We supply and service liquid chromatographs. Laboratory staff change columns often, and we need a male fingertight fitting that joins a capillary tube to the coned ports on columns, valves and pumps.

1. Volume is 5,000 a year. It is a middle-priced consumable: cost matters, but a leak costs the user more than the fitting.
2. The tube is plastic or stainless steel, 1/16 inch (1.59 mm) outside diameter, cut square. It must pass right through the fitting and bottom in the port.
3. The ports have a right-hand 10-32 UNF thread, 5 to 8 mm deep. Directly below it is a seat of 40 degrees included angle, 4.0 mm wide at its mouth, leading to a 1.65 mm pilot hole with a flat floor. Pilot depth varies between port makers.
4. It must hold 300 bar without leaking or letting the tube move, in the laboratory and in column ovens up to 90 °C.
5. Staff tighten it cold, by finger and often in gloves. For full pressure they may add a last quarter turn with an 8 mm or 5/16 inch open spanner. It must stand 0.4 N m without breaking or stripping.
6. Ports sit close together. Keep the fitting within a 14 mm circle, and no more than 16 mm proud of the port face when tight.
7. It will meet water, methanol, ethanol and acetonitrile.
8. Users must not be able to lose a piece of it or put it together wrongly during a column change.
9. It should survive at least five makings, including moves to a port with a different pilot depth.
10. It marks one of our fluid lines, so it must be red, and the colour must not wear off.

---

**What the pressure and the port ask for**

The liquid runs inside the tube, so the fitting has two jobs: seal round the tube's end and stop the pressure from pushing the tube out. I size for 350 bar to leave something over the 300 asked. On a 1.59 mm tube that is 35 MPa × 1.99 mm² = 69.5 N. At 300 bar it is 60 N.

The tube must also sit on the pilot's floor. A 1 mm gap there, in a 1.65 mm hole, traps 2.1 µl and smears the peaks. Since pilot depth varies, the fitting must slide along the tube and grip it wherever the port needs.

That argues against a steel ferrule swaged onto the tube. It seals at higher pressure, but it fixes the tube's projection for one port, and it bites into plastic tube. A nut with a loose polymer ferrule avoids both faults and turns the tube less while tightening. However, the ferrule can be lost or put on backwards, and it needs a second tool. I make nut and ferrule one body. The price is that the tip rubs round the tube as it closes, so the user must hold the tube down on the floor of the pilot while tightening.

**A lip that is meant to yield**

The cone runs from 3.6 mm down to 2.1 mm over 5 mm, which is 17 degrees included. A cone matched to the 40 degree seat is the obvious alternative. With the same end diameters it would be 2.1 mm long, with a wall of 0.59 mm only 1 mm behind the tip. It would share the thrust over its whole face, mostly on material too thick to close easily. The slender cone has 0.38 mm of wall at that point and lands on a narrow ring at its tip, where the wall is 0.23 mm. The seat then presses that lip inward onto the tube. There are no slits, because the cone must seal as well as grip.

The bore is 1.61 to 1.68 mm over the last 2 mm, drawn at 1.645. It clears the tube by 0.02 to 0.09 mm on diameter, so the tube slides. At the loose limit, taking up the play needs 0.045 / tan 20° = 0.12 mm of advance, about a sixth of a turn. I allow one turn past landing, 0.79 mm. Torque governs and the angle is only a guide.

At the other end a countersink, 3.4 mm at the mouth and about 100 degrees, leads the tube in. From there the bore narrows without a step from 1.75 mm, so nothing catches the tube's end.

**Torque, thrust and grip**

I take 0.35 N m from fingers and 0.45 N m with the spanner. With friction at 0.2, the thread uses up 0.62 mm of lever and the cone 0.64 mm, so 450 / 1.26 gives about 355 N of thrust. The usual nut factor of 0.2 gives more: 450 / (0.2 × 4.76) = 473 N. I use the larger figure for strength and the smaller for grip.

On the 20 degree seat wall, 355 N becomes 355 × 1.64 = 583 N inward, and friction of 0.2 on the tube gives 117 N. Some of that inward force goes into bending the lip, so I put the real grip between 80 and 117 N, still to be tested. The pressure over the whole tip is 35 × 3.46 = 121 N, well under the thrust, so a freshly tightened cone does not lift.

**Shank and neck**

The thread is 10-32 UNF-2A, drawn at 4.76 mm major and 3.9 mm root. Its length comes from the ports. The tip lands (4.0 − 2.1) / 2 / tan 20° = 2.6 mm below the port's thread, and the body may advance another 0.8 mm as the lip deforms. With 8 mm of shank and 5 mm of cone, the head stays 1.6 mm clear of the deepest port and 4.6 mm clear of the shallowest. A 6 mm shank would put the head on the port face before the deep port was tight.

The shallow port sets the thread load. There 3.4 mm of shank is inside, less 0.58 mm of lead-in chamfer, which leaves 2.8 mm of full thread. Taking half of that at the pitch line, 473 / (π × 4.27 × 1.4) = 25 MPa.

The neck carries the whole torque. At 3.9 mm outside and 1.70 mm inside, 450 N mm gives 40 MPa. A thread undercut to 3.6 mm would raise that to 52 MPa, so the thread runs up to the head and fades into a 0.5 mm fillet.

These stresses choose the material. Unfilled PEEK yields in shear at about 55 MPa cold. Polypropylene, at roughly 20 MPa, would twist off. PEEK also bears the four liquids listed and the oven's heat. Red pigment goes right through it, so the colour cannot wear off.

**A head for gloves and a spanner**

An 8 mm hexagon would suit the spanner, but it is only 9.2 mm over its corners, so 350 N mm takes 38 N at each fingertip. A 12 mm round head takes 29 N. I keep the round head, 9 mm long, and cut two flats 7.8 mm apart, which enter both spanners. The two remaining arcs carry straight vee grooves 0.3 mm deep at 0.94 mm pitch, so that gloves hold.

**Moulding it to size**

Turning from 12 mm bar would hold the bore well, but a 22 mm length of bar weighs 3.2 g and the fitting 1.1 g. Two thirds of a dear resin would become chips, and the ribs and flats would need further cuts. At 5,000 a year a single-cavity injection mould pays. I estimate about a dollar apiece with the tool, still to be confirmed.

The mould opens along the axis and parts at the head's front edge. Ribs and flats have 0.5 degree of draft, so the flats are 7.64 mm apart at the rear. Two side slides form the thread, which puts their split line where no liquid reaches. The cone lies in an unsplit part of the cavity, so no parting line crosses the seal.

One polished pin forms the bore and is held at both ends. Its taper is only 0.16 degree a side, and the last 2 mm have none, so polish and a sleeve ejector round the pin must free the piece. The solid head is thick for moulding. The gate therefore sits on one flat, where it can pack the head, and is trimmed flush for the spanner.

The cone is held to ±0.035 mm at 1 mm from the tip, with a 0.05 mm position zone on the bore. With both sizes and the position at their worst, the lip is still 0.17 mm thick. Cone and gripping bore are finished to Ra 0.4.

There are no bought parts and nothing to assemble. After degating and washing, the thread, bore and cone are gauged and samples of each lot are pressure tested. The user slides the fitting on the tube, bottoms the tube, runs the thread in and tightens.

**Check against the brief**

1. Volume and cost: one tool covers 5,000 a year. Cost is an estimate only.
2. Tube: met for a tube at its nominal 1.59 mm, which passes with at least 0.02 mm of clearance and can bottom in the pilot. Tube at the top of its own tolerance could bind in the tightest bore and is to be tested.
3. Port: met by calculation, with 1.6 to 4.6 mm left under the head.
4. Pressure: not met at oven heat, otherwise to be tested. Cold, 80 to 117 N of grip stands against 60 N at 300 bar. At oven heat I expect only about 48 to 70 N, so 300 bar and 90 °C together are not proven. A tube that slips there sprays flammable solvent into a hot oven, so before release the fitting must be changed to grip with well over 60 N at 90 °C. A hot pressure test must settle it.
5. Tightening: not met in the cone, otherwise to be tested. At 0.45 N m the neck sees 40 MPa and the thread 25 MPa in shear, against 55 MPa cold. Just behind the seat, however, the cone is about 2.5 mm across, and 355 to 473 N on its 2.8 mm² is 127 to 169 MPa. That is at or over what PEEK bears in compression, so the cone may shorten there. It must be made thicker there before release; it then closes less easily, so the cold grip must be worked out again. Gloved grip is to be tested too.
6. Size: met, at 12 mm across and 13.6 mm proud in the shallowest port.
7. Liquids: met. Strong sulphuric and nitric acids would attack PEEK.
8. Loss and wrong assembly: met for the fitting itself, which is one piece. The tube can still be left short of the pilot's floor. The buyer must say whether holding it down by hand will do, or whether a dearer fitting that pushes it down is wanted.
9. Five makings: to be tested. The lip springs back only partly and takes a set.
10. Colour: met, red throughout.

Besides the stress in the cone, the weak spot as drawn is the grip. Cold, it is only about 1.3 to 2 times the 60 N at 300 bar, and creep and heat reduce it. In an overload I expect the tube to slip before the body breaks. The model does not yet have either change needed before release: it still has the thin cone and the grip that is too weak at oven heat.

design.py (build123d, millimetres) builds the pieces and their assembly, and ends with product, the parts list, where each made piece names the folder of its shop programs. Its other words: order: each copy with the way it comes from, and how far; stands: false if it is held, hung or bolted down; part_of: the larger machine; yearly: how many are made in a year; spec: the ratings, loads, sizes and flows of such a product; tolerances: datums, sizes and fits that matter, by piece.

FILE: design.py
from math import ceil, pi, radians, tan

from build123d import *


# Head
HEAD_D = 12
HEAD_L = 9
REAR_CHAMFER = 0.35
FRONT_CHAMFER = 0.15
FLATS = 7.8  # takes a 5/16 inch or 8 mm spanner
RIBS = 40  # to the full circle
GROOVE_W = 0.75
GROOVE_DEPTH = 0.3
DRAFT = 0.5  # ribs and flats narrow toward the rear face

# Shank: No. 10-32 UNF-2A (ASME B1.1), right hand, for a 10-32 coned port
SHANK_L = 8
THREAD_D = 4.76  # class 2A: 4.65 to 4.80
PITCH_D = 4.27  # class 2A: 4.21 to 4.29
ROOT_D = 3.9
PITCH = 25.4 / 32
THREAD_ANGLE = 60
NECK_R = 0.5  # the thread runs up to the head and fades into this fillet

# Ferrule: lands tip first in the port's 40 degree seat, which closes it on the tube
CONE_D = 3.6
TIP_D = 2.1
CONE_L = 5

# Bore: slides on 1/16 inch tube, and narrows without a step from the inlet to the tip
TUBE_D = 1.59
COUNTERSINK_D = 3.4
COUNTERSINK_L = 0.7
INLET_D = 1.75
BORE_MIN, BORE_MAX = 1.61, 1.68  # limits at the tip
LAND_L = 2  # the parallel length that grips the tube

BORE_D = (BORE_MIN + BORE_MAX) / 2
BORE_TOL = round(BORE_MAX - BORE_D, 3)
CONE_Z = HEAD_L + SHANK_L
LENGTH = CONE_Z + CONE_L
TURNS = ceil(SHANK_L / PITCH)
THREAD_DEPTH = (THREAD_D - ROOT_D) / 2
LEAD_IN = (THREAD_D - CONE_D) / 2
REAR_D = HEAD_D - 2 * HEAD_L * tan(radians(DRAFT))
AXIS_HEIGHT = HEAD_D / 2


def thread_groove():
    """One turn of the thread's vee groove, open just past the crests."""
    depth = 1.05 * THREAD_DEPTH
    mouth = PITCH / 2 + (ROOT_D + 2 * depth - PITCH_D) * tan(radians(THREAD_ANGLE / 2))
    path = Helix(PITCH, PITCH, ROOT_D / 2)
    with BuildPart() as groove:
        with BuildSketch(Plane.XZ), Locations((ROOT_D / 2, 0)):
            Trapezoid(mouth, depth, 90 - THREAD_ANGLE / 2, rotation=90, align=(Align.CENTER, Align.MAX))
        sweep(path=path, is_frenet=True)
    return groove.part


def make_fitting():
    groove = thread_groove()
    shoulder = Plane.XY.offset(HEAD_L)
    with BuildPart() as fitting:
        # Shank and ferrule
        with BuildSketch(Plane.XZ):
            Polygon((0, HEAD_L), (THREAD_D / 2, HEAD_L), (THREAD_D / 2, CONE_Z - LEAD_IN),
                    (CONE_D / 2, CONE_Z), (TIP_D / 2, LENGTH), (0, LENGTH), align=None)
        revolve(axis=Axis.Z)
        # Thread
        with Locations([(0, 0, HEAD_L - PITCH / 2 + turn * PITCH) for turn in range(TURNS)]):
            add(groove, mode=Mode.SUBTRACT)
        # Head with its grip ribs and spanner flats
        with BuildSketch(shoulder):
            Circle(HEAD_D / 2)
            with PolarLocations(HEAD_D / 2, RIBS, start_angle=180 / RIBS):
                Polygon((-GROOVE_DEPTH, 0), (0, -GROOVE_W / 2), (0, GROOVE_W / 2), align=None, mode=Mode.SUBTRACT)
            Rectangle(2 * HEAD_D, FLATS, mode=Mode.INTERSECT)
        extrude(amount=-HEAD_L)
        draft(fitting.faces().filter_by_position(Axis.Z, HEAD_L / 4, 3 * HEAD_L / 4), shoulder, -DRAFT)
        # Chamfers on both ends of the ribs
        with BuildSketch(Plane.XZ):
            with Locations((REAR_D / 2, 0)):
                Polygon((-REAR_CHAMFER, 0), (REAR_CHAMFER, 0), (REAR_CHAMFER, 2 * REAR_CHAMFER), align=None)
            with Locations((HEAD_D / 2, HEAD_L)):
                Polygon((-FRONT_CHAMFER, 0), (FRONT_CHAMFER, -2 * FRONT_CHAMFER), (FRONT_CHAMFER, 0), align=None)
        revolve(axis=Axis.Z, mode=Mode.SUBTRACT)
        # Neck fillet
        with BuildSketch(Plane.XZ), Locations((ROOT_D / 2 + NECK_R, HEAD_L + NECK_R)):
            Rectangle(2 * NECK_R, NECK_R, align=Align.MAX)
            Circle(NECK_R, mode=Mode.SUBTRACT)
        revolve(axis=Axis.Z)
        # Countersink and bore
        with BuildSketch(Plane.XZ):
            Polygon((0, 0), (COUNTERSINK_D / 2, 0), (INLET_D / 2, COUNTERSINK_L),
                    (BORE_D / 2, LENGTH - LAND_L), (BORE_D / 2, LENGTH), (0, LENGTH), align=None)
        revolve(axis=Axis.Z, mode=Mode.SUBTRACT)
    return fitting.part


if __name__ == "__main__":
    assembly = Compound(children=[
        Location((0, 0, AXIS_HEIGHT), (0, 90, 0)) * make_fitting(),  # Fitting-1
    ])

INLET = [COUNTERSINK_L, 0, AXIS_HEIGHT]
TIP = [LENGTH, 0, AXIS_HEIGHT]
HEAD = [HEAD_L / 2, 0, AXIS_HEIGHT]
SEAT_Z = LENGTH - LAND_L / 2  # where the cone bears and is gauged
SEAT_D = TIP_D + (CONE_D - TIP_D) * (LENGTH - SEAT_Z) / CONE_L
SEAT = [SEAT_Z, 0, AXIS_HEIGHT]
TUBE = f"PEEK tube {TUBE_D} mm diameter"
FED = LENGTH + 5  # the tube stands out of the tip
BAR = 350
LANDED = 3 * 360  # degrees until the cone meets the seat, in a port threaded 5 deep
FINGER_TIGHT, FINGER_TORQUE = LANDED + 270, 350
SPANNER_TIGHT, TORQUE = FINGER_TIGHT + 90, 450
NUT_FACTOR = 0.2

product = {
    "name": "One-piece PEEK fingertight fitting, 10-32, for 1/16 inch tube",
    "yearly": 5000,
    "part_of": "liquid chromatograph",
    "stands": False,
    "pieces": {
        "Fitting": {"folder": "fitting", "material": "PEEK", "finish": "#8a4843 plastic",
                    "threads": [{"male": True, "d": THREAD_D, "pitch": PITCH, "from": [0, 0, HEAD_L], "to": [0, 0, CONE_Z]}]},
    },
    "order": [{"put": ["Fitting-1"]}],
    "tolerances": {"Fitting": {"general": "ISO 2768-mK", "datums": [[BORE_D / 2, 0, SEAT_Z], [(TIP_D + BORE_D) / 4, 0, LENGTH]], "features": [
        {"at": [0, 0, SEAT_Z], "d": BORE_D, "size": [-BORE_TOL, BORE_TOL], "ra": 0.4},  # ferrule's bore
        {"at": [SEAT_D / 2, 0, SEAT_Z], "size": [-0.035, 0.035], "position": 0.05, "ra": 0.4},  # sealing cone
        {"at": [0, 0, HEAD_L + SHANK_L / 2], "d": THREAD_D, "size": [-0.1, 0.04], "position": 0.1},  # thread crests
    ]}},
    "spec": {
        "size": [LENGTH, FLATS, HEAD_D],
        "grams": 1.1,
        "mates": [["Fitting-1", "10-32 fitting"]],
        "wetted": ["Fitting-1"],  # only its tip meets the liquid
        "meets": ["water", "methanol", "ethanol", "acetonitrile"],
        "range_c": [4, 100],
        "celsius": [4, 100],
        "bar": BAR,
        # The liquid runs inside the user's tube, which fills this bore
        "flows": [{"of": "water", "bar": BAR, "in": INLET, "out": [LENGTH - 0.5, 0, AXIS_HEIGHT], "bore": TUBE_D}],
        "loads": [
            {"on": "Fitting-1", "newtons": round(BAR / 10 * pi / 4 * TIP_D ** 2), "way": [-1, 0, 0], "at": TIP},  # pressure on the tube and the lip
            {"on": "Fitting-1", "newtons": round(TORQUE / NUT_FACTOR / THREAD_D), "way": [-1, 0, 0], "at": SEAT},  # the seat's thrust on the cone
        ],
        "acts": [
            {"act": "feed the tube through", "mate": TUBE, "from": 0, "to": FED, "grip": "Fitting-1", "at": INLET,
             "by": ["tube sliding in the bore"], "curve": [[0, 0], [LENGTH, 0.3], [FED, 0.3]], "source": "estimated"},
            {"act": "fitting nut", "mate": "10-32 port", "from": 0, "to": FINGER_TIGHT, "grip": "Fitting-1", "at": HEAD,
             "by": ["thread friction", "cone wedging in the seat"], "curve": [[0, 5], [LANDED, 10], [FINGER_TIGHT, FINGER_TORQUE]], "source": "estimated"},
            {"act": "last quarter turn by spanner", "mate": "10-32 port", "from": FINGER_TIGHT, "to": SPANNER_TIGHT, "grip": "Fitting-1", "at": HEAD,
             "by": ["thread friction", "cone wedging in the seat"], "curve": [[FINGER_TIGHT, FINGER_TORQUE], [SPANNER_TIGHT, TORQUE]], "source": "maker's quarter turn, torque of a like fitting"},
            {"act": "unscrew the fitting nut", "mate": "10-32 port", "from": SPANNER_TIGHT, "to": 0, "grip": "Fitting-1", "at": HEAD,
             "by": ["thread friction", "cone wedging in the seat"], "curve": [[SPANNER_TIGHT, FINGER_TORQUE], [SPANNER_TIGHT - 180, 10], [0, 5]], "source": "estimated"},
            {"act": "draw the tube out", "mate": TUBE, "from": FED, "to": 0, "grip": "Fitting-1", "at": INLET,
             "by": ["set left in the tip"], "curve": [[FED, 2], [LENGTH, 0.3], [0, 0]], "source": "estimated"},
        ],
    },
}
